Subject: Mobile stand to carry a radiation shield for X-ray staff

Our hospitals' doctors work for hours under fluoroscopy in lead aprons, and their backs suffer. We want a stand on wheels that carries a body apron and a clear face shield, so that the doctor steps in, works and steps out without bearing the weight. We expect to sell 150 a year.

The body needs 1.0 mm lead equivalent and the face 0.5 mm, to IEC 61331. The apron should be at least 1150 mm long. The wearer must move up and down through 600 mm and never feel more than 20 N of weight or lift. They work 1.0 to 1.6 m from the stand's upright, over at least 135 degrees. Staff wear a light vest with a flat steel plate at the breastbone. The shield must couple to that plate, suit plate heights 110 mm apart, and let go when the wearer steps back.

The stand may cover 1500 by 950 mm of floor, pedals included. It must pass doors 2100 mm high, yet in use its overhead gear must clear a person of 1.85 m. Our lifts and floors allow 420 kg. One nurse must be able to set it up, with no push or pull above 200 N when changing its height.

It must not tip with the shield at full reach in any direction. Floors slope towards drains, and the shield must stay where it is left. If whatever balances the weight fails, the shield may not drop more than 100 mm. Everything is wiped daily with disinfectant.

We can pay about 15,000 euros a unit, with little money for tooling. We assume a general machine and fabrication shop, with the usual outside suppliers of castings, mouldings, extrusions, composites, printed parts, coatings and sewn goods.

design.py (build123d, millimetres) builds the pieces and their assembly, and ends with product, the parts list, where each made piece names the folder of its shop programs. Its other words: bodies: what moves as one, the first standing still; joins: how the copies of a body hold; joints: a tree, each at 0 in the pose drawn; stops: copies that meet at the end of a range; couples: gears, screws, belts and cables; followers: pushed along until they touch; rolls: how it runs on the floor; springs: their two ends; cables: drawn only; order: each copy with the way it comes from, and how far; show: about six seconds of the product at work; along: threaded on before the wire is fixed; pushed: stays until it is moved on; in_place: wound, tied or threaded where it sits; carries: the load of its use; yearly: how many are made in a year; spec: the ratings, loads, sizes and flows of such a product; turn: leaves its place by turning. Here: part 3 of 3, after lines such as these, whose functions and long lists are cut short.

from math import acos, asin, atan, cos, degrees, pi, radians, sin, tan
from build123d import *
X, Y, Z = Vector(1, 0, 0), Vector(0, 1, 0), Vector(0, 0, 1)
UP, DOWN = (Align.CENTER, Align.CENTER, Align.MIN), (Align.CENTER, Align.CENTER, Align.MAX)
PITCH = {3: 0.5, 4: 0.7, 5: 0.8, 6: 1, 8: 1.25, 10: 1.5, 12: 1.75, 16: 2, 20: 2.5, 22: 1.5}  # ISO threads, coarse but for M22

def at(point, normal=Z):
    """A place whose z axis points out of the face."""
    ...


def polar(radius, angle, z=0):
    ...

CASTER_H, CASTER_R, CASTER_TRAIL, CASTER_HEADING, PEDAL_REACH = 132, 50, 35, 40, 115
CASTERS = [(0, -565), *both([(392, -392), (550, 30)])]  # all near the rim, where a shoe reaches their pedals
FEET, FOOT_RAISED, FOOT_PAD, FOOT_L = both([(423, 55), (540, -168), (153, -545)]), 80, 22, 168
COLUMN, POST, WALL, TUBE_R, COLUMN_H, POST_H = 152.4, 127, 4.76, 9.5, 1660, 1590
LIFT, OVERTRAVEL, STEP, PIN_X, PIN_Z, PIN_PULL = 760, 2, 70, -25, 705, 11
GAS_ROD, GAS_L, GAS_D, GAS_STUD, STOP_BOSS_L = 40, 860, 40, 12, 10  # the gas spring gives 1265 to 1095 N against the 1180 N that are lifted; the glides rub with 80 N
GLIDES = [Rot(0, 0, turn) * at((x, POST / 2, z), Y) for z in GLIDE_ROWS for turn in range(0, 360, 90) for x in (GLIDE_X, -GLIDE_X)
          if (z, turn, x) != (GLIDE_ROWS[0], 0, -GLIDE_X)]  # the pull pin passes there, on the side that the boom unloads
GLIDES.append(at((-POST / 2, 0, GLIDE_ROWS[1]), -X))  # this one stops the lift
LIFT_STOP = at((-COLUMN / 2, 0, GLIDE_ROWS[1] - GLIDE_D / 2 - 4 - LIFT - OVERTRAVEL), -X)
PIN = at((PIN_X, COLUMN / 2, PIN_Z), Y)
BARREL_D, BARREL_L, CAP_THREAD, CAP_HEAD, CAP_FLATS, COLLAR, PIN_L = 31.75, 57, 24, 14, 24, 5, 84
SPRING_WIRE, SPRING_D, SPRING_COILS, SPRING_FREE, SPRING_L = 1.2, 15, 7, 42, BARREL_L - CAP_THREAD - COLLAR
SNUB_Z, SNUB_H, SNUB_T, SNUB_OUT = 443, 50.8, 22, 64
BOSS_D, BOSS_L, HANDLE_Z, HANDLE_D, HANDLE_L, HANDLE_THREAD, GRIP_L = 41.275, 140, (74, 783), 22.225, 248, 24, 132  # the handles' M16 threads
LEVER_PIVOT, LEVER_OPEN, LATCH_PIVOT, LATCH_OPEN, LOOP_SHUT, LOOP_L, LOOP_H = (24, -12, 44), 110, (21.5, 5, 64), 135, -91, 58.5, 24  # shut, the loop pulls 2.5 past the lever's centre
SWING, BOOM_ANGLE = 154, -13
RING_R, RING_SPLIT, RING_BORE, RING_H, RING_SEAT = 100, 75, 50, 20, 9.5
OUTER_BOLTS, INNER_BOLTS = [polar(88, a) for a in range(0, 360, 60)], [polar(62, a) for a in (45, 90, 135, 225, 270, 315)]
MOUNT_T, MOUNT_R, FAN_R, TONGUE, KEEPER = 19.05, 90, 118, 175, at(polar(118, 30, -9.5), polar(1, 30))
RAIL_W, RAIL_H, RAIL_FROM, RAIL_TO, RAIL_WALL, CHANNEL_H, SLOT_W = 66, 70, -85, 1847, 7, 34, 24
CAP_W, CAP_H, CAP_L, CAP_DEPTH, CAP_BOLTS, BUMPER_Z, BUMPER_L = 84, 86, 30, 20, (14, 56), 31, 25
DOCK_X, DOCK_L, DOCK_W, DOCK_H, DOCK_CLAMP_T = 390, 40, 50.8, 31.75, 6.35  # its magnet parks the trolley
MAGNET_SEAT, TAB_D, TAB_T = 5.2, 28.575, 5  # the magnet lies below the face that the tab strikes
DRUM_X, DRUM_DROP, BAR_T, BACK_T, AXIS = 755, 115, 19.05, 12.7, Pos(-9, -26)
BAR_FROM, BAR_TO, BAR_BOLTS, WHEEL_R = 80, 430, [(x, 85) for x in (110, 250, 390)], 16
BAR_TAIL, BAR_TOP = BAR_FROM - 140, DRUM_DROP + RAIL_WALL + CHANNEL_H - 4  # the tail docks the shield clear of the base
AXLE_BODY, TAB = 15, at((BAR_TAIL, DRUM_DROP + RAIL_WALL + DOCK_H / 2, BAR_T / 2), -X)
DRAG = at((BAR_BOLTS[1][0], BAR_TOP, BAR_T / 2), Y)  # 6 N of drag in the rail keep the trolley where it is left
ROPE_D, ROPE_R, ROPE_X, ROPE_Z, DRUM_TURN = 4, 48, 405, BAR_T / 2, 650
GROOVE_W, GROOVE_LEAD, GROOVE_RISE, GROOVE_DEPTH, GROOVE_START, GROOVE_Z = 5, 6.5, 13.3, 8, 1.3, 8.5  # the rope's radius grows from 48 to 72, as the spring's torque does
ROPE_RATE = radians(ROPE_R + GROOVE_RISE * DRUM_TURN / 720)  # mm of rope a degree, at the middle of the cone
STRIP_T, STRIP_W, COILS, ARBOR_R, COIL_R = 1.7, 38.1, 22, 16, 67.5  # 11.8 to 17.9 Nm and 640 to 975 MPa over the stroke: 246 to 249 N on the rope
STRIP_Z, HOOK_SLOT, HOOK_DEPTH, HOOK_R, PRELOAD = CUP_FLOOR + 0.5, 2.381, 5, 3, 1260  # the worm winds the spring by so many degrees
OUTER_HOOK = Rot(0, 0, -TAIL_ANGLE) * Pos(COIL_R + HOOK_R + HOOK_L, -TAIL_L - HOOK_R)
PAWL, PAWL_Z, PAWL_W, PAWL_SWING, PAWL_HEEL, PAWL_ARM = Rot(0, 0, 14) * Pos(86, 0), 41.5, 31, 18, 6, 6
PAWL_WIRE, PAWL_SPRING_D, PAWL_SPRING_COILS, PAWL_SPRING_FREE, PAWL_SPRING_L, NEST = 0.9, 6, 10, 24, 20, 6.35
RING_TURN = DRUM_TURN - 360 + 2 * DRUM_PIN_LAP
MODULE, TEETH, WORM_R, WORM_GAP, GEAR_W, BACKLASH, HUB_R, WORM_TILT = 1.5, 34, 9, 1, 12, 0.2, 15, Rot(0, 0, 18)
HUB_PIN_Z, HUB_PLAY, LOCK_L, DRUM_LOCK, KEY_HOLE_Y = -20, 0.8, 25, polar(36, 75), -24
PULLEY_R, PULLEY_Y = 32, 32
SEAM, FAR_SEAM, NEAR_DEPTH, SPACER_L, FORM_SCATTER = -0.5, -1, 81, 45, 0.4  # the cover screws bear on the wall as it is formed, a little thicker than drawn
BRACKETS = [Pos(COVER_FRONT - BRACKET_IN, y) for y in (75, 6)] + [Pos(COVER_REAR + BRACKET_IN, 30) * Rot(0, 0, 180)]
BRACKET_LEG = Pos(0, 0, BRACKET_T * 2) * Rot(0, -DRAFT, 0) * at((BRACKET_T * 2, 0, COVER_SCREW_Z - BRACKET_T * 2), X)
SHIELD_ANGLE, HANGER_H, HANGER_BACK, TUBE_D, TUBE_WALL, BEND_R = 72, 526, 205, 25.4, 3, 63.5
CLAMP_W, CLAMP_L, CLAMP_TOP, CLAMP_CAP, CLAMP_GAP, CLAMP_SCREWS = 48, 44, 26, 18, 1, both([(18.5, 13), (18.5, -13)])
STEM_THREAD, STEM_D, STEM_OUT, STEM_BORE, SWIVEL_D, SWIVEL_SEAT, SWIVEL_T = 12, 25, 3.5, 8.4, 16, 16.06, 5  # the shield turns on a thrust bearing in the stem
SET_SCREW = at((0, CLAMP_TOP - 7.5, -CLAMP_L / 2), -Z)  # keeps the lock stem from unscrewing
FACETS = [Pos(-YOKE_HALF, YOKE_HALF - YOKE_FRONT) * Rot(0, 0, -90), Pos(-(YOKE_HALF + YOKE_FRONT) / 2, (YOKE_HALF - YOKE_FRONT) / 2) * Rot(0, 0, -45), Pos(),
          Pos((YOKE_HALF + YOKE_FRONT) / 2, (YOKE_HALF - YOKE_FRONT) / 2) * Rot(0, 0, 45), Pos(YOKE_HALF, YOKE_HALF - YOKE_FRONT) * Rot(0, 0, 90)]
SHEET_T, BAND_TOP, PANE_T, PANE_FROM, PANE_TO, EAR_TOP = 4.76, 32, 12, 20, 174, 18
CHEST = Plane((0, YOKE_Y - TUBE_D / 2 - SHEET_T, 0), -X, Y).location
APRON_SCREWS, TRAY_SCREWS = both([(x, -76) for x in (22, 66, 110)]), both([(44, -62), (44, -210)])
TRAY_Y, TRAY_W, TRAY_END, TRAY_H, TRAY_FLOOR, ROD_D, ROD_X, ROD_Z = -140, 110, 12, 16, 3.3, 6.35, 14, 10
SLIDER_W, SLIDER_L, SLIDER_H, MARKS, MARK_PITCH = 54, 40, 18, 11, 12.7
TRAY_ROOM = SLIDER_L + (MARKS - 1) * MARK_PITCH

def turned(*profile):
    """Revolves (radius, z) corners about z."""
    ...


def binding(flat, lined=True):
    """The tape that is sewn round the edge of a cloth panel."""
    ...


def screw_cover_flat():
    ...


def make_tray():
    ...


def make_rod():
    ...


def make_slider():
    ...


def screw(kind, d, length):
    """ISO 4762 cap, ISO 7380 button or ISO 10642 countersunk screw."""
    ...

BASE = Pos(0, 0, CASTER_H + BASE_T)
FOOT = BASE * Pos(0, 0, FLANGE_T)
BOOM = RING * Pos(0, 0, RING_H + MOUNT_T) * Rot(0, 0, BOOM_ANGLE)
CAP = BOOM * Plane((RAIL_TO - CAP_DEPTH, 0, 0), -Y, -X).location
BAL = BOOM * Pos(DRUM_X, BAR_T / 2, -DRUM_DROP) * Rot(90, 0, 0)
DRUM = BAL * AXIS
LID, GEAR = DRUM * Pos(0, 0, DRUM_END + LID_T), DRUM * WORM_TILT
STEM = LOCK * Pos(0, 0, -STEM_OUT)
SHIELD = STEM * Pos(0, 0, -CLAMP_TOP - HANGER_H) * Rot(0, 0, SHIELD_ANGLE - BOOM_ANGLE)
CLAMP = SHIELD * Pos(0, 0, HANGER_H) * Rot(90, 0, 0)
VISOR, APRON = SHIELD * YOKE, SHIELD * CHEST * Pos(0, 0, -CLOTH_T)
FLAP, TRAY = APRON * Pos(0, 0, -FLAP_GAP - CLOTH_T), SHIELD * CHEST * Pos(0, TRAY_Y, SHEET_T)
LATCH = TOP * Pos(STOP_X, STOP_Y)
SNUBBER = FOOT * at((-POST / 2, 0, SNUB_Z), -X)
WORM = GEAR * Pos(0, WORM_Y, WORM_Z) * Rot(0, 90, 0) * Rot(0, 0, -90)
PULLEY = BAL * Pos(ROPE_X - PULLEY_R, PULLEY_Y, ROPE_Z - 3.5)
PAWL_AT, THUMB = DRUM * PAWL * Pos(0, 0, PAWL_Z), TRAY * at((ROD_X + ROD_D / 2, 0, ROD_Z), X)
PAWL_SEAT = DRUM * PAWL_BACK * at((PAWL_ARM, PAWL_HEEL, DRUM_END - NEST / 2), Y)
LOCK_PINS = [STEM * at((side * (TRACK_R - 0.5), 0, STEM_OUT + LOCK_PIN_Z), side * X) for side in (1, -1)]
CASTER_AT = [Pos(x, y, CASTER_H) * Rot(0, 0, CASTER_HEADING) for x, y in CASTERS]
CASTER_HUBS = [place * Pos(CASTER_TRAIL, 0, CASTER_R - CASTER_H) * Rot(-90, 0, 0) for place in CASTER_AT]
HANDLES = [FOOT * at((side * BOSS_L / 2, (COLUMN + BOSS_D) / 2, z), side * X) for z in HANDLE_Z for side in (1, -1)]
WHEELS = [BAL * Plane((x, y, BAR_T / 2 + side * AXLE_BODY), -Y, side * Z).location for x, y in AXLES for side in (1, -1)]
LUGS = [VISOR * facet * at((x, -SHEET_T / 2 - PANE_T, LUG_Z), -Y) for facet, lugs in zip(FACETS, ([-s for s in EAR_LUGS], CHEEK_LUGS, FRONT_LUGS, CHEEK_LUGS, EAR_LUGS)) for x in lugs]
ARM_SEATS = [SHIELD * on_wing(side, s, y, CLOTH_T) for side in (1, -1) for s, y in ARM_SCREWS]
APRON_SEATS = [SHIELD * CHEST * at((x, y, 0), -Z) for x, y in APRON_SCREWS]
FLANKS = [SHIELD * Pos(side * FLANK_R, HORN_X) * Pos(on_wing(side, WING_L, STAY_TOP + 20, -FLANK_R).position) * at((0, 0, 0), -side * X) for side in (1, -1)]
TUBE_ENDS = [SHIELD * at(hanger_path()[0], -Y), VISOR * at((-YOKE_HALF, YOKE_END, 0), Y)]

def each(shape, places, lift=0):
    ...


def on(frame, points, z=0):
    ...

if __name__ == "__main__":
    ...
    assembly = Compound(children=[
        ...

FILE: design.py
        FLAP * binding(screw_cover_flat()),  # Screw cover binding-1
        TRAY * make_tray(),  # Tray-1
        *each(screw("ISO7380", 5, 8), on(SHIELD * CHEST, TRAY_SCREWS, SHEET_T + TRAY_FLOOR)),  # Tray screw
        *each(make_rod(), [TRAY * at((x, TRAY_ROOM / 2 + TRAY_END, ROD_Z), Y) for x in (ROD_X, -ROD_X)]),  # Rod
        TRAY * make_slider(),  # Slider-1

        TRAY * Pos(0, 0, TRAY_FLOOR + 0.5 + SLIDER_H - 5) * Cylinder(15.5, 6, align=UP),  # Vest magnet-1
        TRAY * at((SLIDER_W / 2, 0, ROD_Z), X) * turned((2, -6), (2.5, -6), (2.5, 0), (2, 0)),  # Slider insert-1
        THUMB * turned((0, 0), (2, 0), (2, 12), (6, 12), (6, 16), (0, 16)),  # Thumb screw-1
    ])


def point(frame, *xyz):
    return list((frame * Pos(*xyz)).position) if xyz else list(frame.position)


def way(frame, direction=Z):
    return list((frame * Pos(direction)).position - frame.position)


def copies(name, count):
    return [f"{name}-{n + 1}" for n in range(count)]


def one(*names):
    return [f"{name}-1" for name in names]


def thread(male, d, start, end, pitch=None):
    return {"male": male, "d": d, "pitch": pitch or PITCH[d], "from": [0, 0, start], "to": [0, 0, end]}


def joint(name, kind, parent, child, frame, axis=Z, **more):
    return {"name": name, "type": kind, "on": parent, "moves": child, "at": point(frame), "axis": way(frame, axis), **more}


def put(names, frame=Pos(), direction=Z, travel=60, **more):
    return {"put": [names] if isinstance(names, str) else names, "from": way(frame, direction), "travel": travel, **more}


def puts(name, places, travel=30):
    return [put(f"{name}-{n + 1}", place, Z, travel) for n, place in enumerate(places)]


def group(name, first, *steps):
    return {"group": name, "steps": [{"put": first if isinstance(first, list) else [first]}, *steps]}


STEEL, ALUMINIUM, STAINLESS, ACETAL, WHITE = "mild steel S235", "aluminium 6061-T6", "stainless steel 304", "acetal (POM)", "#f2efe8 paint"
PANES = ["Front pane", "Cheek pane", "Left ear pane", "Right ear pane"]
MADE = {
    (STEEL, WHITE): ["Base plate", "Foot flange", "Head plate", "Handle boss", "Stop boss", "Pin barrel", "Snubber block", "Stop block", "Latch block", "Pane band", "Chest plate"],
    ("structural steel S355", WHITE): ["Post", "Column", "Hanger"],
    ("alloy steel 42CrMo4", WHITE): ["Left arm", "Right arm"],
    (STEEL, "zinc steel"): ["Push rod", "Strut plate", "Top plate", "Docking tab", "Bridge", "Stop ring", "Cover bracket", "Catch post"],
    ("wear steel 450 HB", "blackened steel"): ["Pawl", "Catch ring"],
    (ALUMINIUM, WHITE): ["Riser", "Boom mount", "Rail", "Rear cap", "Stop cap", "Dock clamp"],
    (ALUMINIUM, "aluminium"): ["Dock", "Backbone", "Drum", "Drum lid", "Worm block", "Connector", "Connector cap"],
    (ALUMINIUM, "black anodised aluminium"): ["Trolley bar"],
    ("stainless steel 303", "stainless steel"): ["Handle", "Pull pin", "Barrel cap", "Keeper pin", "Axle", "Lock stem", "Rod"],
    (STAINLESS, "stainless steel"): ["Apron bar"],
    ("steel C45", "blackened steel"): ["Arbor", "Worm"],
    ("phosphor bronze", "bronze"): ["Worm wheel"],
    ("spring steel", "steel"): ["Pin spring", "Pawl spring", "Power spring"],
    (ACETAL, "white plastic"): ["Wheel", "Pulley"],
    ("PTFE", "white plastic"): ["Glide"],
    ("ABS", "#f2efe8 plastic"): ["Toolbox cover", "Near cover", "Far cover"],
    ("PA12", "white plastic"): ["Front clip", "Left clip", "Right clip", "Tray"],
    ("PA12", "black plastic"): ["Lock socket", "Slider"],
    ("acrylic", "clear"): PANES,
    ("fabric", "#1450b4 fabric"): ["Apron", "Apron lining", "Screw cover", "Shoulder shield"],
}
STANDARD = {  # screws in metal take threadlocker, and the locking screw has a nylon patch
    "Toolbox screw": "ISO7380 M5x10", "Flange screw": "ISO4762 M10x35", "Push rod screw": "ISO4762 M10x20", "Strut screw": "ISO4762 M8x25", "Lift stop": "ISO4762 M8x20", "Rest pin": "ISO2338 3x16",
    "Snubber block screw": "ISO7380 M10x16", "Latch screw": "ISO7380 M5x12", "Turntable screw": "ISO4762 M8x65", "Mount screw": "ISO4762 M8x25",
    "Rail screw": "ISO10642 M10x40", "Rear cap screw": "ISO7380 M5x12", "Cap bolt": "ISO7380 M8x80", "Bumper screw": "ISO7380 M6x12", "Dock magnet": "MAGNET 25x5",
    "Dock screw": "ISO10642 M6x25", "Tab screw": "ISO10642 M5x12", "Wheel bearing inner": "BEARING 608", "Wheel bearing outer": "BEARING 608", "Axle clip": "DIN6799 6",
    "Backbone screw": "ISO4762 M8x30", "Drum bearing inner": "BEARING 6003", "Drum bearing outer": "BEARING 6003", "Lid screw": "ISO10642 M3x10", "Pawl pin": "ISO2338 5x45",
    "Anchor screw": "ISO7380 M4x16", "Ring screw": "ISO4762 M6x60", "Drum pin": "ISO2338 6x16", "Stop pin": "ISO2338 6x16", "Locking screw": "ISO4762 M8x25", "Hub pin": "ISO2338 5x28", "Bridge screw": "ISO7380 M5x50",
    "Pulley bearing inner": "BEARING 608", "Pulley bearing outer": "BEARING 608", "Pulley screw": "ISO4762 M8x25", "Rope guard": "ISO2338 6x28", "Lock socket screw": "ISO4762 M5x30",
    "Bracket screw": "ISO7380 M5x25", "Near cover screw": "ISO7380 M4x8", "Far cover screw": "ISO7380 M5x10", "Lock pin": "ISO2338 5x14", "Connector screw": "ISO4762 M5x25",
    "Stem set screw": "ISO4026 M5x10", "Pane screw": "ISO7380 M5x20", "Clip screw": "ISO4762 M4x12", "Apron screw": "ISO7380 M5x10", "Arm screw": "ISO7380 M5x22",
    "Tray screw": "ISO7380 M5x8", "Slider insert": "INSERT M4x6",
}
CASTER, GAS = "swivel caster 100 mm with total brake, M12 stem, 200 kg", "low-progression gas spring 14/40, 1095 N, 775 stroke, M10 stud on the cylinder"
TURNTABLE, DRAW_LATCH, SWIVEL = "ball slewing ring 100 x 200 x 20, 2.5 kNm", "adjustable draw latch with loop, 3 kN", "thrust ball bearing F8-16M, 8 x 16 x 5"
LEAD_VINYL, TAPE = "lead vinyl sheet 3 mm, 1.0 mm Pb to IEC 61331, knife-cut to the pattern", "polyester binding tape 22 mm"
CORES = {"Apron lead": 11550, "Screw cover lead": 600, "Shoulder lead": 1100}  # grams; with them and its shoulder shields, the shield weighs 25.2 kg
UNITS = {  # name: (what is bought, material, finish, threads)
    "Caster stem": (CASTER, "steel", "zinc steel", thread(True, 12, 0, 19)),
    "Caster fork": (CASTER, "steel", "zinc steel"),
    "Caster wheel": (CASTER, "PA6", "grey plastic"),
    "Levelling foot": ("levelling foot M16 x 150, pad 76", STAINLESS, "stainless steel", thread(True, 16, FOOT_PAD, FOOT_L)),
    "Glide shim": ("shim washer 12.5 x 30, 2 thick or as the tubes ask", "steel", "steel"),
    "Gas cylinder": (GAS, "steel", "black paint", thread(True, 10, GAS_ROD + GAS_L, GAS_ROD + GAS_L + GAS_STUD)),
    "Gas rod": (GAS, "steel", "chrome"),
    "Grip": ("handle grip for 22 mm bar", "rubber", "black rubber"),
    "Knob": ("mushroom knob 25, M8", "bakelite", "black plastic", thread(False, 8, 0, 12)),
    "Snubber handle": ("star knob 63, M12 x 45 with brass tip", "steel", "black plastic", thread(True, 12, 2, 45)),
    "Latch": (DRAW_LATCH, "steel", "zinc steel"),
    "Latch lever": (DRAW_LATCH, "steel", "black plastic"),
    "Latch loop": (DRAW_LATCH, "steel", "blackened steel"),
    "Turntable outer ring": (TURNTABLE, "steel", "chrome"),
    "Turntable inner ring": (TURNTABLE, "steel", "chrome", *[{"male": False, "d": 8, "pitch": PITCH[8], "from": list(p), "to": list(p - Z * (RING_H - 2))} for p in INNER_BOLTS]),
    "Bumper": ("rubber buffer 16 x 25, M6 insert", "rubber", "black rubber", thread(False, 6, 0, 8)),
    "Drag plunger": ("spring plunger M8 x 16 with acetal pin, 25 N", "steel", "blackened steel", thread(True, 8, 0, -16)),
    "Parking pin": ("ball-lock pin 8, grip 66 to order", STAINLESS, "stainless steel"),
    "Warning sign": ("self-adhesive warning sign 100 x 60 x 1: roll only with the column down", "ABS", "#f6c700 plastic"),
    "Arbor spacer": ("spacer ring 17 x 22 x 6", "steel", "steel"),
    "Bearing spacer": ("spacer ring 17 x 22 x 8", "steel", "steel"),
    "Pulley spacer": ("spacer ring 8 x 12 x 6", "steel", "steel"),
    "Pane washer": ("spacer ring 5.3 x 10 x 3", "PA6", "white plastic"),
    "Apron spacer": ("spacer ring 5.3 x 10 x 3.6", "steel", "zinc steel"),
    "Arm spacer": ("spacer ring 5.3 x 10 x 5", "steel", "zinc steel"),
    "Cover spacer": ("hexagon spacer M5 x 45", "brass", "brass", thread(False, 5, 0, SPACER_L)),
    "Rope sleeve": ("swage stop sleeve for 4 mm wire rope", "brass", "brass"),
    "Rope terminal": ("swage terminal with head for 4 mm wire rope", STAINLESS, "stainless steel"),
    "Swivel lower race": (SWIVEL, "steel", "steel"),
    "Swivel upper race": (SWIVEL, "steel", "steel"),
    "Rubber stop": ("rubber buffer ring 13.5 x 23 x 5, 40 Shore A", "rubber", "black rubber"),
    "Tube plug": ("ribbed plug for 25.4 mm tube", "rubber", "black rubber"),
    "Vest magnet": ("rubber-coated pot magnet 31 x 6, 90 N", "steel", "black rubber"),
    "Thumb screw": ("knurled thumb screw M4 x 12", STAINLESS, "stainless steel", thread(True, 4, 0, 12)),
    "Hook and loop tape": ("hook and loop tape 12 mm", "fabric", "blue fabric"),
    "Flank tape": ("hook and loop tape 20 mm, self-adhesive hook side", "fabric", "blue fabric"),
    "Shoulder sleeve": ("tubular webbing 30 mm with a sewing flange", "fabric", "#1450b4 fabric"),
    **{name: (LEAD_VINYL, "lead vinyl", "grey rubber") for name in CORES},
    **{name: (TAPE, "fabric", "white fabric") for name in ("Apron binding", "Screw cover binding", "Shoulder binding")},
}
PIECES = {name: {"folder": name.lower().replace(" ", "_"), "material": material, "finish": finish} for (material, finish), names in MADE.items() for name in names}
PIECES |= {name: {"bought": size} for name, size in STANDARD.items()}
PIECES |= {name: {"bought": what, "material": material, "finish": finish, "threads": threads} for name, (what, material, finish, *threads) in UNITS.items()}
for name in ("Toolbox screw", "Snubber block screw", "Rear cap screw", "Cap bolt", "Bumper screw", "Near cover screw", "Pane screw"):
    PIECES[name]["finish"] = "stainless steel"
for name, grams in (CORES | {"Gas cylinder": 2000}).items():
    PIECES[name]["grams"] = grams
for name in PANES:
    PIECES[name]["stock"] = "lead acrylic sheet 12 mm, 0.5 mm Pb to IEC 61331"
for name, threads in {
    "Handle": [thread(True, 16, -4, -HANDLE_THREAD)],
    "Handle boss": [thread(False, 16, side * BOSS_L / 2, side * (BOSS_L / 2 - HANDLE_THREAD - 4)) for side in (1, -1)],
    "Pin barrel": [thread(False, 20, BARREL_L, BARREL_L - CAP_THREAD - 4)],
    "Barrel cap": [thread(True, 20, -4, -CAP_THREAD)],
    "Pull pin": [thread(True, 8, PIN_L, PIN_L - 14)],
    "Lock stem": [thread(True, 22, -3.15, -STEM_THREAD)],
    "Connector": [{"male": False, "d": 22, "pitch": PITCH[22], "from": [0, CLAMP_TOP, 0], "to": [0, TUBE_D / 2, 0]}],
}.items():
    PIECES[name]["threads"] = threads

UNPINNED = {"pull pin.slide": PIN_PULL, "snubber": -180}
RAISED = UNPINNED | {"lift": LIFT}
IN_USE = RAISED | {"drum": 300}  # the shield drawn down out of its lock
DOCKED, OUT = DOCK_X + DOCK_L / 2 - DRUM_X - BAR_TAIL + TAB_T, RAIL_TO - BUMPER_L - DRUM_X - BAR_TO
SLIDE, FOOT_SPARE = (TRAY_ROOM - SLIDER_L) / 2, CASTER_H - FOOT_RAISED - FOOT_PAD
FOOT_UP, FOOT_DOWN = -360 * FOOT_SPARE / PITCH[16], 360 * FOOT_RAISED / PITCH[16]
SNUB_THREAD, THUMB_THREAD = (COLUMN - POST) / 2 + SNUB_T, SLIDER_W / 2 - ROD_X - ROD_D / 2  # how far each is screwed in
CASTER_NUMBERS = range(1, len(CASTERS) + 1)
PANELS = {  # binding, and the plies that it is sewn round, from the back to the front
    "apron": ("Apron binding-1", one("Apron lining", "Apron lead", "Apron"), SHIELD * Rot(90, 0, 0)),
    "flap": ("Screw cover binding-1", ["Screw cover-2", "Screw cover lead-1", "Screw cover-1"], SHIELD * Rot(90, 0, 0)),
    **{f"shoulder {n}": (f"Shoulder binding-{n}", [f"Shoulder shield-{2 * n - 1}", f"Shoulder lead-{n}", f"Shoulder shield-{2 * n}"], BASE) for n in (1, 2)},
}

product = {
    "name": "Mobile suspended X-ray shield",
    "yearly": 150,
    "pieces": PIECES,
    "bodies": {
        "base": one("Base plate"),
        **{f"fork {n}": [f"Caster fork-{n}"] for n in CASTER_NUMBERS},
        **{f"caster {n}": [f"Caster wheel-{n}"] for n in CASTER_NUMBERS},
        **{f"foot {n}": [f"Levelling foot-{n}"] for n in range(1, 7)},

        "column": one("Column", "Head plate", "Gas cylinder", "Push rod", "Push rod screw", "Strut plate", "Lift stop", "Stop boss", "Pin barrel", "Pin spring", "Barrel cap", "Snubber block", "Snubber block screw",
                      "Riser", "Stop block", "Latch block", "Latch", "Turntable outer ring", "Warning sign")
        + [name for kind, count in (("Strut screw", 4), ("Handle boss", 2), ("Handle", 4), ("Grip", 4), ("Latch screw", 2), ("Turntable screw", 6)) for name in copies(kind, count)],
        "pin": one("Pull pin", "Rest pin", "Knob"),
        "snubber": one("Snubber handle"),
        "lever": one("Latch lever"),
        "loop": one("Latch loop"),
        "boom": one("Rail", "Turntable inner ring", "Boom mount", "Keeper pin", "Top plate", "Rear cap", "Stop cap", "Bumper", "Bumper screw", "Parking pin", "Dock", "Dock magnet", "Dock clamp", "Dock screw")
        + copies("Mount screw", 6) + copies("Rail screw", 3) + copies("Rear cap screw", 2) + copies("Cap bolt", 2),

        "trolley": one("Trolley bar", "Docking tab", "Tab screw", "Drag plunger", "Backbone", "Catch ring", "Stop pin", "Bridge", "Pulley bearing inner", "Pulley spacer", "Pulley screw", "Rope guard", "Lock socket",
                       "Near cover", "Far cover")
        + [name for kind, count in (("Axle", 2), ("Wheel bearing inner", 4), ("Axle clip", 4), ("Backbone screw", 3), ("Worm block", 2), ("Bridge screw", 4), ("Lock socket screw", 2), ("Cover bracket", 3),
                                    ("Bracket screw", 3), ("Cover spacer", 3), ("Near cover screw", 3), ("Far cover screw", 3), ("Catch post", 4), ("Ring screw", 4)) for name in copies(kind, count)],
        **{f"wheel {n}": [f"Wheel-{n}", f"Wheel bearing outer-{n}"] for n in range(1, 5)},
        "arbor": one("Arbor", "Arbor spacer", "Bearing spacer", "Worm wheel", "Hub pin") + copies("Drum bearing inner", 2),
        "worm": one("Worm"),
        "drum": one("Drum", "Power spring", "Rope sleeve", "Anchor screw", "Drum lid", "Pawl spring", "Pawl pin", "Drum pin") + copies("Drum bearing outer", 2) + copies("Lid screw", 6),
        "pawl": one("Pawl"),
        "stop ring": one("Stop ring"),
        "drum lock": one("Locking screw"),
        "pulley": one("Pulley", "Pulley bearing outer"),
        "terminal": one("Rope terminal", "Swivel lower race"),
        "shield": one("Hanger", "Lock stem", "Swivel upper race", "Rubber stop", "Connector", "Stem set screw", "Connector cap", "Pane band", "Chest plate", "Front pane", "Left ear pane", "Right ear pane", "Left clip",
                      "Right clip", "Apron", "Apron lead", "Apron lining", "Apron binding", "Apron bar", "Left arm", "Right arm", "Hook and loop tape", "Screw cover lead", "Screw cover binding", "Tray")
        + [name for kind, count in (("Lock pin", 2), ("Connector screw", 4), ("Tube plug", 2), ("Cheek pane", 2), ("Pane washer", 10), ("Pane screw", 10), ("Front clip", 2), ("Clip screw", 10), ("Flank tape", 2),
                                    ("Apron spacer", 6), ("Apron screw", 6), ("Arm spacer", 4), ("Arm screw", 4), ("Screw cover", 2), ("Tray screw", 4), ("Rod", 2)) for name in copies(kind, count)],
        "slider": one("Slider", "Vest magnet", "Slider insert"),
        "thumb screw": one("Thumb screw"),
    },
    "joins": [
        ["Post-1", "Foot flange-1", "weld"],  # MIG fillets on the post and the column, TIG on the hanger
        *[[name, "Column-1", "weld"] for name in one("Head plate", "Pin barrel", "Snubber block", "Stop boss") + copies("Handle boss", 2)],
        *[[name, "Head plate-1", "weld"] for name in one("Stop block", "Latch block")],
        *[[name, "Hanger-1", "weld"] for name in one("Pane band", "Chest plate")],
        *[[name, "Post-1", "press"] for name in copies("Glide", len(GLIDES))],
        ["Gas rod-1", "Foot flange-1", "rests"],
        *[[f"Grip-{n}", f"Handle-{n}", "press"] for n in range(1, 5)],
        *[[name, "Trolley bar-1", "press"] for name in copies("Axle", 2)],
        *[[f"Wheel bearing outer-{n}", f"Wheel-{n}", "snap"] for n in range(1, 5)],
        ["Pulley bearing outer-1", "Pulley-1", "snap"],
        *[[f"Axle clip-{n}", f"Axle-{(n + 1) // 2}", "snap"] for n in range(1, 5)],
        *[[f"{a}-1", f"{b}-1", "press"] for a, b in (("Rest pin", "Pull pin"), ("Keeper pin", "Boom mount"), ("Hub pin", "Arbor"), ("Rope guard", "Backbone"), ("Stop pin", "Backbone"))],
        *[[name, "Drum-1", "press"] for name in one("Pawl pin", "Drum pin") + copies("Drum bearing outer", 2)],
        *[[name, "Lock stem-1", "press"] for name in one("Rubber stop") + copies("Lock pin", 2)],
        ["Slider insert-1", "Slider-1", "press"],  # knurled, and set with heat
        ["Parking pin-1", "Rail-1", "snap"], ["Warning sign-1", "Column-1", "glue"],
        *[[name, "Hanger-1", "press"] for name in copies("Tube plug", 2)],
        ["Dock magnet-1", "Dock-1", "glue"], ["Vest magnet-1", "Slider-1", "glue"],
        *[[name, "Tray-1", "glue"] for name in copies("Rod", 2)],
        *[[name, "Hanger-1", "clamp"] for name in one("Connector", "Connector cap")],
        *[[tape, ply, "sew"] for tape, plies, _ in PANELS.values() for ply in plies],
        *[["Hook and loop tape-1", name, "sew"] for name in ("Apron-1", "Screw cover-2")],  # one half of such a tape is fixed to each piece, and they peel apart
        *[[tape, *to] for tape in copies("Flank tape", 2) for to in (("Chest plate-1", "glue"), ("Apron lining-1", "sew"))],
        *[[f"Shoulder sleeve-{n}", f"Shoulder binding-{n}", "sew"] for n in (1, 2)],
        ["Shoulder binding-1", "Base plate-1", "rests"], ["Shoulder binding-2", "Shoulder binding-1", "rests"],
    ],
    "joints": [
        *[joint(f"swivel {n}", "hinge", "base", f"fork {n}", place) for n, place in enumerate(CASTER_AT, 1)],
        *[joint(f"caster {n}", "hinge", f"fork {n}", f"caster {n}", place) for n, place in enumerate(CASTER_HUBS, 1)],
        *[joint(f"foot {n}", "screw", "base", f"foot {n}", BASE * Pos(*xy), -Z, pitch=PITCH[16], range=[FOOT_UP, FOOT_DOWN]) for n, xy in enumerate(FEET, 1)],
        joint("lift", "slide", "base", "column", FOOT, range=[0, LIFT + OVERTRAVEL], after=UNPINNED, holds_by=one("Snubber handle", "Post")),  # the gas spring floats it, the pull pin locks it in a hole, the snubber anywhere
        joint("pull pin", "turn-slide", "column", "pin", FOOT * PIN, range={"slide": [0, PIN_PULL], "turn": [0, 90]}, after={"pull pin.slide": PIN_PULL}),
        joint("snubber", "screw", "column", "snubber", SNUBBER, -Z, pitch=PITCH[12], range=[-360 * SNUB_THREAD / PITCH[12], 0], comes_out=True),
        # With the lever open the loop is laid behind the keeper pin; shutting the lever draws it into the groove, past centre
        joint("latch", "hinge", "column", "lever", LATCH * Pos(LEVER_PIVOT), range=[-LEVER_OPEN, 0], holds_by="hand"),
        joint("latch loop", "hinge", "lever", "loop", LATCH * Pos(LATCH_PIVOT), range=[-LATCH_OPEN, 0], after=IN_USE | {"swing": -45}, holds_by="hand"),
        joint("swing", "hinge", "column", "boom", BOOM, range=[-SWING, 0], after=IN_USE),  # it also swings with the column down and the shield parked, which then turns with it
        joint("travel", "slide", "boom", "trolley", BOOM * Pos(DRUM_X, 0, RAIL_WALL + WHEEL_R), X, range=[DOCKED, OUT], holds_by=one("Drag plunger", "Rail")),
        *[joint(f"wheel {n}", "hinge", "trolley", f"wheel {n}", place, Z * (-1) ** n) for n, place in enumerate(WHEELS, 1)],
        joint("tension", "hinge", "trolley", "worm", WORM),  # worm and arbor turn only until the spring is slack or wound tight
        joint("arbor", "hinge", "trolley", "arbor", DRUM),
        joint("drum", "hinge", "trolley", "drum", DRUM, -Z, range=[0, DRUM_TURN], after=RAISED, holds_by="load"),  # spring and shield balance each other
        joint("stop ring", "hinge", "trolley", "stop ring", DRUM, -Z, range=[0, RING_TURN]),
        joint("pawl", "hinge", "drum", "pawl", PAWL_AT, range=[0, PAWL_SWING], holds_by="load"),
        joint("drum lock", "screw", "trolley", "drum lock", DRUM * Pos(DRUM_LOCK), pitch=PITCH[8], range=[0, 360 * (LOCK_L - BACK_T) / PITCH[8]]),
        joint("pulley", "hinge", "trolley", "pulley", PULLEY, -Z),  # the rope turns it
        joint("lower", "cord", "trolley", "terminal", BAL * Pos(ROPE_X, PULLEY_Y, ROPE_Z), -Y, range=[0, DRUM_TURN * ROPE_RATE]),
        joint("twist", "hinge", "terminal", "shield", STEM, after=IN_USE),  # drawn up into its lock, it takes only the quarter turn that parks it
        joint("vest height", "slide", "shield", "slider", TRAY * Pos(0, 0, ROD_Z), Y, range=[-SLIDE, SLIDE], after={"thumb screw": -180}, holds_by=one("Thumb screw", "Rod")),
        joint("thumb screw", "screw", "slider", "thumb screw", THUMB, -Z, pitch=PITCH[4], range=[-360 * THUMB_THREAD / PITCH[4], 0], comes_out=True),
    ],
    "stops": [{"joint": name, "at": value, "between": pair} for name, value, pair in (
        *[(f"foot {n}", FOOT_UP, [f"Levelling foot-{n}", "Base plate-1"]) for n in range(1, 7)],
        ("lift", 0, one("Column", "Foot flange")), ("lift", LIFT + OVERTRAVEL, ["Lift stop-1", f"Glide-{len(GLIDES)}"]),
        ("pull pin.slide", 0, one("Pull pin", "Column")), ("pull pin.slide", PIN_PULL, one("Pull pin", "Barrel cap")),
        ("latch", 0, one("Latch lever", "Latch")),
        ("swing", 0, one("Boom mount", "Latch block")), ("swing", -SWING, one("Boom mount", "Stop block")),
        ("travel", DOCKED, one("Docking tab", "Dock")), ("travel", OUT, one("Trolley bar", "Bumper")),
        ("drum", 0, one("Rubber stop", "Lock socket")), ("drum", DRUM_TURN, one("Stop ring", "Stop pin")),
        ("pawl", 0, one("Pawl", "Drum")), ("pawl", PAWL_SWING, one("Pawl", "Catch ring")),
        ("vest height", -SLIDE, one("Slider", "Tray")), ("vest height", SLIDE, one("Slider", "Tray")))],
    "couples": [
        {"follows": "arbor", "drive": "tension", "ratio": -1 / TEETH, "between": one("Worm wheel", "Worm")},
        {"follows": "lower", "drive": "drum", "ratio": ROPE_RATE, "drum": "Drum-1"},  # the mean of the cone's 0.84 to 1.26 mm a degree
        *[{"follows": f"wheel {n}", "drive": "travel", "ratio": -degrees(1 / WHEEL_R), "friction": True, "between": [f"Wheel-{n}", "Rail-1"]} for n in range(1, 5)],
    ],
    "followers": [{"joint": "stop ring", "between": one("Stop ring", "Drum pin"), "pushed": True}],
    "springs": [  # the gas spring also pushes from base to column, as a bought unit
        {"copy": "Pin spring-1", "from": ["pin", point(FOOT * PIN, 0, 0, COLLAR)], "to": ["column", point(FOOT * PIN, 0, 0, COLLAR + SPRING_L)]},
        {"copy": "Pawl spring-1", "from": ["pawl", point(PAWL_SEAT)], "to": ["drum", point(PAWL_SEAT, 0, 0, PAWL_SPRING_L)]},
        {"copy": "Power spring-1", "from": ["arbor", point(DRUM, ARBOR_R - 3, 0, STRIP_Z + STRIP_W / 2)], "to": ["drum", point(DRUM * OUTER_HOOK, 0, 0, STRIP_Z + STRIP_W / 2)]},
    ],
    "cables": [{"d": ROPE_D, "finish": "stainless steel", "through": [
        ["trolley", point(DRUM, 0, ROPE_R, GROOVE_Z), way(BAL, X)],  # from here it is wound in the drum's groove, and ends in the swaged sleeve
        ["trolley", point(BAL, ROPE_X - PULLEY_R, PULLEY_Y + PULLEY_R, ROPE_Z), way(BAL, X)],
        ["trolley", point(BAL, ROPE_X, PULLEY_Y, ROPE_Z), [0, 0, -1]],
        ["terminal", point(STEM), [0, 0, -1]]]}],
    "rolls": {"along": list(polar(1, CASTER_HEADING)), "wheels": [[f"caster {n}", f"Caster wheel-{n}"] for n in CASTER_NUMBERS]},
    "order": [
        {"put": ["Base plate-1"]},
        *[put([f"Caster stem-{n}", f"Caster fork-{n}", f"Caster wheel-{n}"], BASE, -Z) for n in CASTER_NUMBERS],
        put(copies("Levelling foot", 6), BASE, -Z, 140),
        put("Toolbox cover-1"), put(copies("Toolbox screw", 4)),
        group("post", "Foot flange-1", put("Post-1"), *puts("Glide shim", GLIDES), *puts("Glide", GLIDES)),
        put("@post"), put(copies("Flange screw", 4)),
        group("column", "Column-1", put("Head plate-1"), put(one("Stop block", "Latch block")), put(copies("Handle boss", 2), BASE, Y), put("Pin barrel-1", PIN), put(one("Snubber block", "Stop boss"), BASE, -X)),
        put("@column", travel=1700), put("Lift stop-1", LIFT_STOP),
        group("plunger", "Pull pin-1", put("Pin spring-1", PIN, travel=90), put("Barrel cap-1", PIN), put("Rest pin-1", PIN, Y), put("Knob-1", PIN)), put("@plunger", PIN, travel=90),
        put("Snubber handle-1", SNUBBER), put("Warning sign-1", BASE, Y), put("Snubber block screw-1"), *puts("Handle", HANDLES), *puts("Grip", HANDLES, 140),
        group("strut", one("Gas cylinder", "Gas rod"), put("Push rod-1"), put("Strut plate-1"), put("Push rod screw-1")), put("@strut", travel=1750), put(copies("Strut screw", 4)),
        put("Riser-1", travel=90), put(one("Turntable outer ring", "Turntable inner ring")), put(copies("Turntable screw", 6), travel=80),
        put(one("Latch", "Latch lever", "Latch loop"), BASE, X), put(copies("Latch screw", 2), BASE, X),
        group("boom", "Rail-1", put("Top plate-1", BOOM, -X, 250), put("Boom mount-1", BOOM, -Z), put(copies("Rail screw", 3), BOOM, -Z), put("Keeper pin-1", BOOM * KEEPER),
              put("Rear cap-1", BOOM, -X), put(copies("Rear cap screw", 2), BOOM, -X)),
        put("@boom"), put(copies("Mount screw", 6), travel=110),
        group("dock", "Dock-1", put("Dock magnet-1", BOOM, X)), put("@dock", BOOM, X, 1500), put("Dock clamp-1", BOOM, -Z), put("Dock screw-1", BOOM, -Z),
        *[group(f"wheel {n}", f"Wheel-{n}", put([f"Wheel bearing outer-{n}", f"Wheel bearing inner-{n}"], place)) for n, place in enumerate(WHEELS, 1)],
        group("pulley", "Pulley-1", put(one("Pulley bearing outer", "Pulley bearing inner"), BAL)),
        # The rope comes swaged and proof-loaded: its sleeve passes up through swivel, stem and socket, and drops into the drum. The worm winds the spring last
        group("drum", "Drum-1", put(one("Drum bearing outer", "Drum bearing inner"), BAL, travel=70), put("Bearing spacer-1", BAL, travel=70),
              put(["Drum bearing outer-2", "Drum bearing inner-2"], BAL), put("Drum pin-1", BAL, -Z), put("Pawl pin-1", BAL), put("Rope sleeve-1", BAL, -Y), put("Anchor screw-1", BAL, -Y),
              put("Arbor-1", BAL, travel=130), put("Pawl-1", BAL), put("Pawl spring-1", BAL), put("Power spring-1", BAL), put("Drum lid-1", BAL), put(copies("Lid screw", 6), BAL), put("Arbor spacer-1", BAL, -Z), put("Stop ring-1", BAL, -Z)),
        group("worm", "Worm-1", put("Worm block-1", GEAR, X, 90), put("Worm block-2", GEAR, -X)),
        group("balancer", "Trolley bar-1", put("Docking tab-1", BAL * TAB), put("Tab screw-1", BAL * TAB), put("Drag plunger-1", BAL * DRAG), put(copies("Axle", 2), BAL),
              *[put(f"@wheel {n}", place) for n, place in enumerate(WHEELS, 1)], *[put(f"Axle clip-{n}", place, -X, 20) for n, place in enumerate(WHEELS, 1)],
              put("Backbone-1", BAL, -Y), put(copies("Backbone screw", 3), BAL, -Z), put("Stop pin-1", BAL), put("@drum", BAL, travel=130), put("Worm wheel-1", BAL, -Z), put("Hub pin-1", GEAR, Y),
              put("@worm", GEAR, -Y, 90), put("Bridge-1", BAL, -Z), put(copies("Bridge screw", 4), BAL, -Z), put("Locking screw-1", BAL, -Z),
              put(copies("Cover bracket", 3), BAL), put(copies("Bracket screw", 3), BAL), put(copies("Cover spacer", 3), BAL, -Z),
              put(copies("Catch post", 4), BAL), put("Catch ring-1", BAL), put(copies("Ring screw", 4), BAL, travel=70),
              put("Pulley spacer-1", BAL), put("@pulley", BAL), put("Pulley screw-1", BAL), put("Rope guard-1", BAL), put("Lock socket-1", BAL), put(copies("Lock socket screw", 2), BAL),
              put("Far cover-1", BAL, -Z, 70), put(copies("Far cover screw", 3), BAL, -Z), put("Near cover-1", BAL, travel=90), *puts("Near cover screw", [BAL * place * BRACKET_LEG for place in BRACKETS])),
        put("@balancer", BOOM, X, 1250),
        group("cap", "Stop cap-1", put("Bumper-1", CAP), put("Bumper screw-1", CAP, -Z)), put("@cap", BOOM, X), put(copies("Cap bolt", 2), CAP, X, 90), put("Parking pin-1", BOOM, Y, 90),
        group("hook", "Lock stem-1", *puts("Lock pin", LOCK_PINS), put("Rubber stop-1", STEM), put(one("Swivel upper race", "Swivel lower race"), STEM, -Z), put("Rope terminal-1", STEM, -Z),
              put("Connector-1", STEM, -Z), put("Stem set screw-1", CLAMP * SET_SCREW)),
        put("@hook", STEM, -Z),
        group("slider", "Slider-1", put("Vest magnet-1", TRAY), put("Slider insert-1", THUMB), put("Thumb screw-1", THUMB)),
        group("vest connector", "Tray-1", put("@slider", TRAY), put(copies("Rod", 2), TRAY, Y, 200)),
        *[group(name, back, put(core, frame, travel=250), put(front, frame, travel=250), {"put": [tape], "in_place": "wound"})  # the tape is folded over the edge and sewn
          for name, (tape, (back, core, front), frame) in PANELS.items()],
        group("shield", "Hanger-1", put("Chest plate-1", SHIELD, -Y, 250), put("Pane band-1", VISOR), *puts("Tube plug", TUBE_ENDS),
              put("@vest connector", TRAY), put(copies("Tray screw", 4), TRAY), *puts("Flank tape", [place * Rot(180, 0, 0) for place in FLANKS]), put("@apron", SHIELD, -Y, 250),
              *puts("Apron spacer", APRON_SEATS), *puts("Arm spacer", ARM_SEATS), put("Apron bar-1", SHIELD, -Y), put(copies("Apron screw", 6), SHIELD, -Y),
              put("Left arm-1", ARM_SEATS[0]), put("Right arm-1", ARM_SEATS[2]), *puts("Arm screw", ARM_SEATS), put("Hook and loop tape-1", SHIELD, -Y), put("@flap", SHIELD, -Y),
              *[put(name, VISOR * facet, -Y) for name, facet in zip(("Right ear pane-1", "Cheek pane-1", "Front pane-1", "Cheek pane-2", "Left ear pane-1"), FACETS)],
              *puts("Pane washer", LUGS), *puts("Pane screw", LUGS), put(copies("Front clip", 2) + one("Left clip", "Right clip"), VISOR), put(copies("Clip screw", 10), VISOR)),
        put("@shield", SHIELD, -Z, 30), put("Connector cap-1", SHIELD, -Z), put(copies("Connector screw", 4), SHIELD, -Z),
        *[put(name) for n in (1, 2) for name in (f"@shoulder {n}", f"Shoulder sleeve-{n}")],
    ],
    "carries": [{"on": ["Connector-1"], "newtons": 247}],  # the rated load once more, on top of the shield's own weight

    "show": [
        {"move": UNPINNED, "seconds": 0.5},
        {"move": {"lift": LIFT}, "seconds": 1.5},
        {"move": {"pull pin.slide": 0, "snubber": 0}, "seconds": 0.5},
        {"move": {"swing": -60, "travel": 500, "drum": 450}, "seconds": 1.5},
        {"move": {"swing": -110, "travel": 0, "drum": 600, "twist": -90}, "seconds": 1.5},
        {"move": {"swing": -30, "travel": 300, "drum": 200, "twist": 0}, "seconds": 1.5},
    ],
    "spec": {"size": [None, None, 2050], "grams": 376000, "work": [{"drive": "drum", "by": "spring", "out": "lower", "travel": 600, "newtons": 247}]},
}
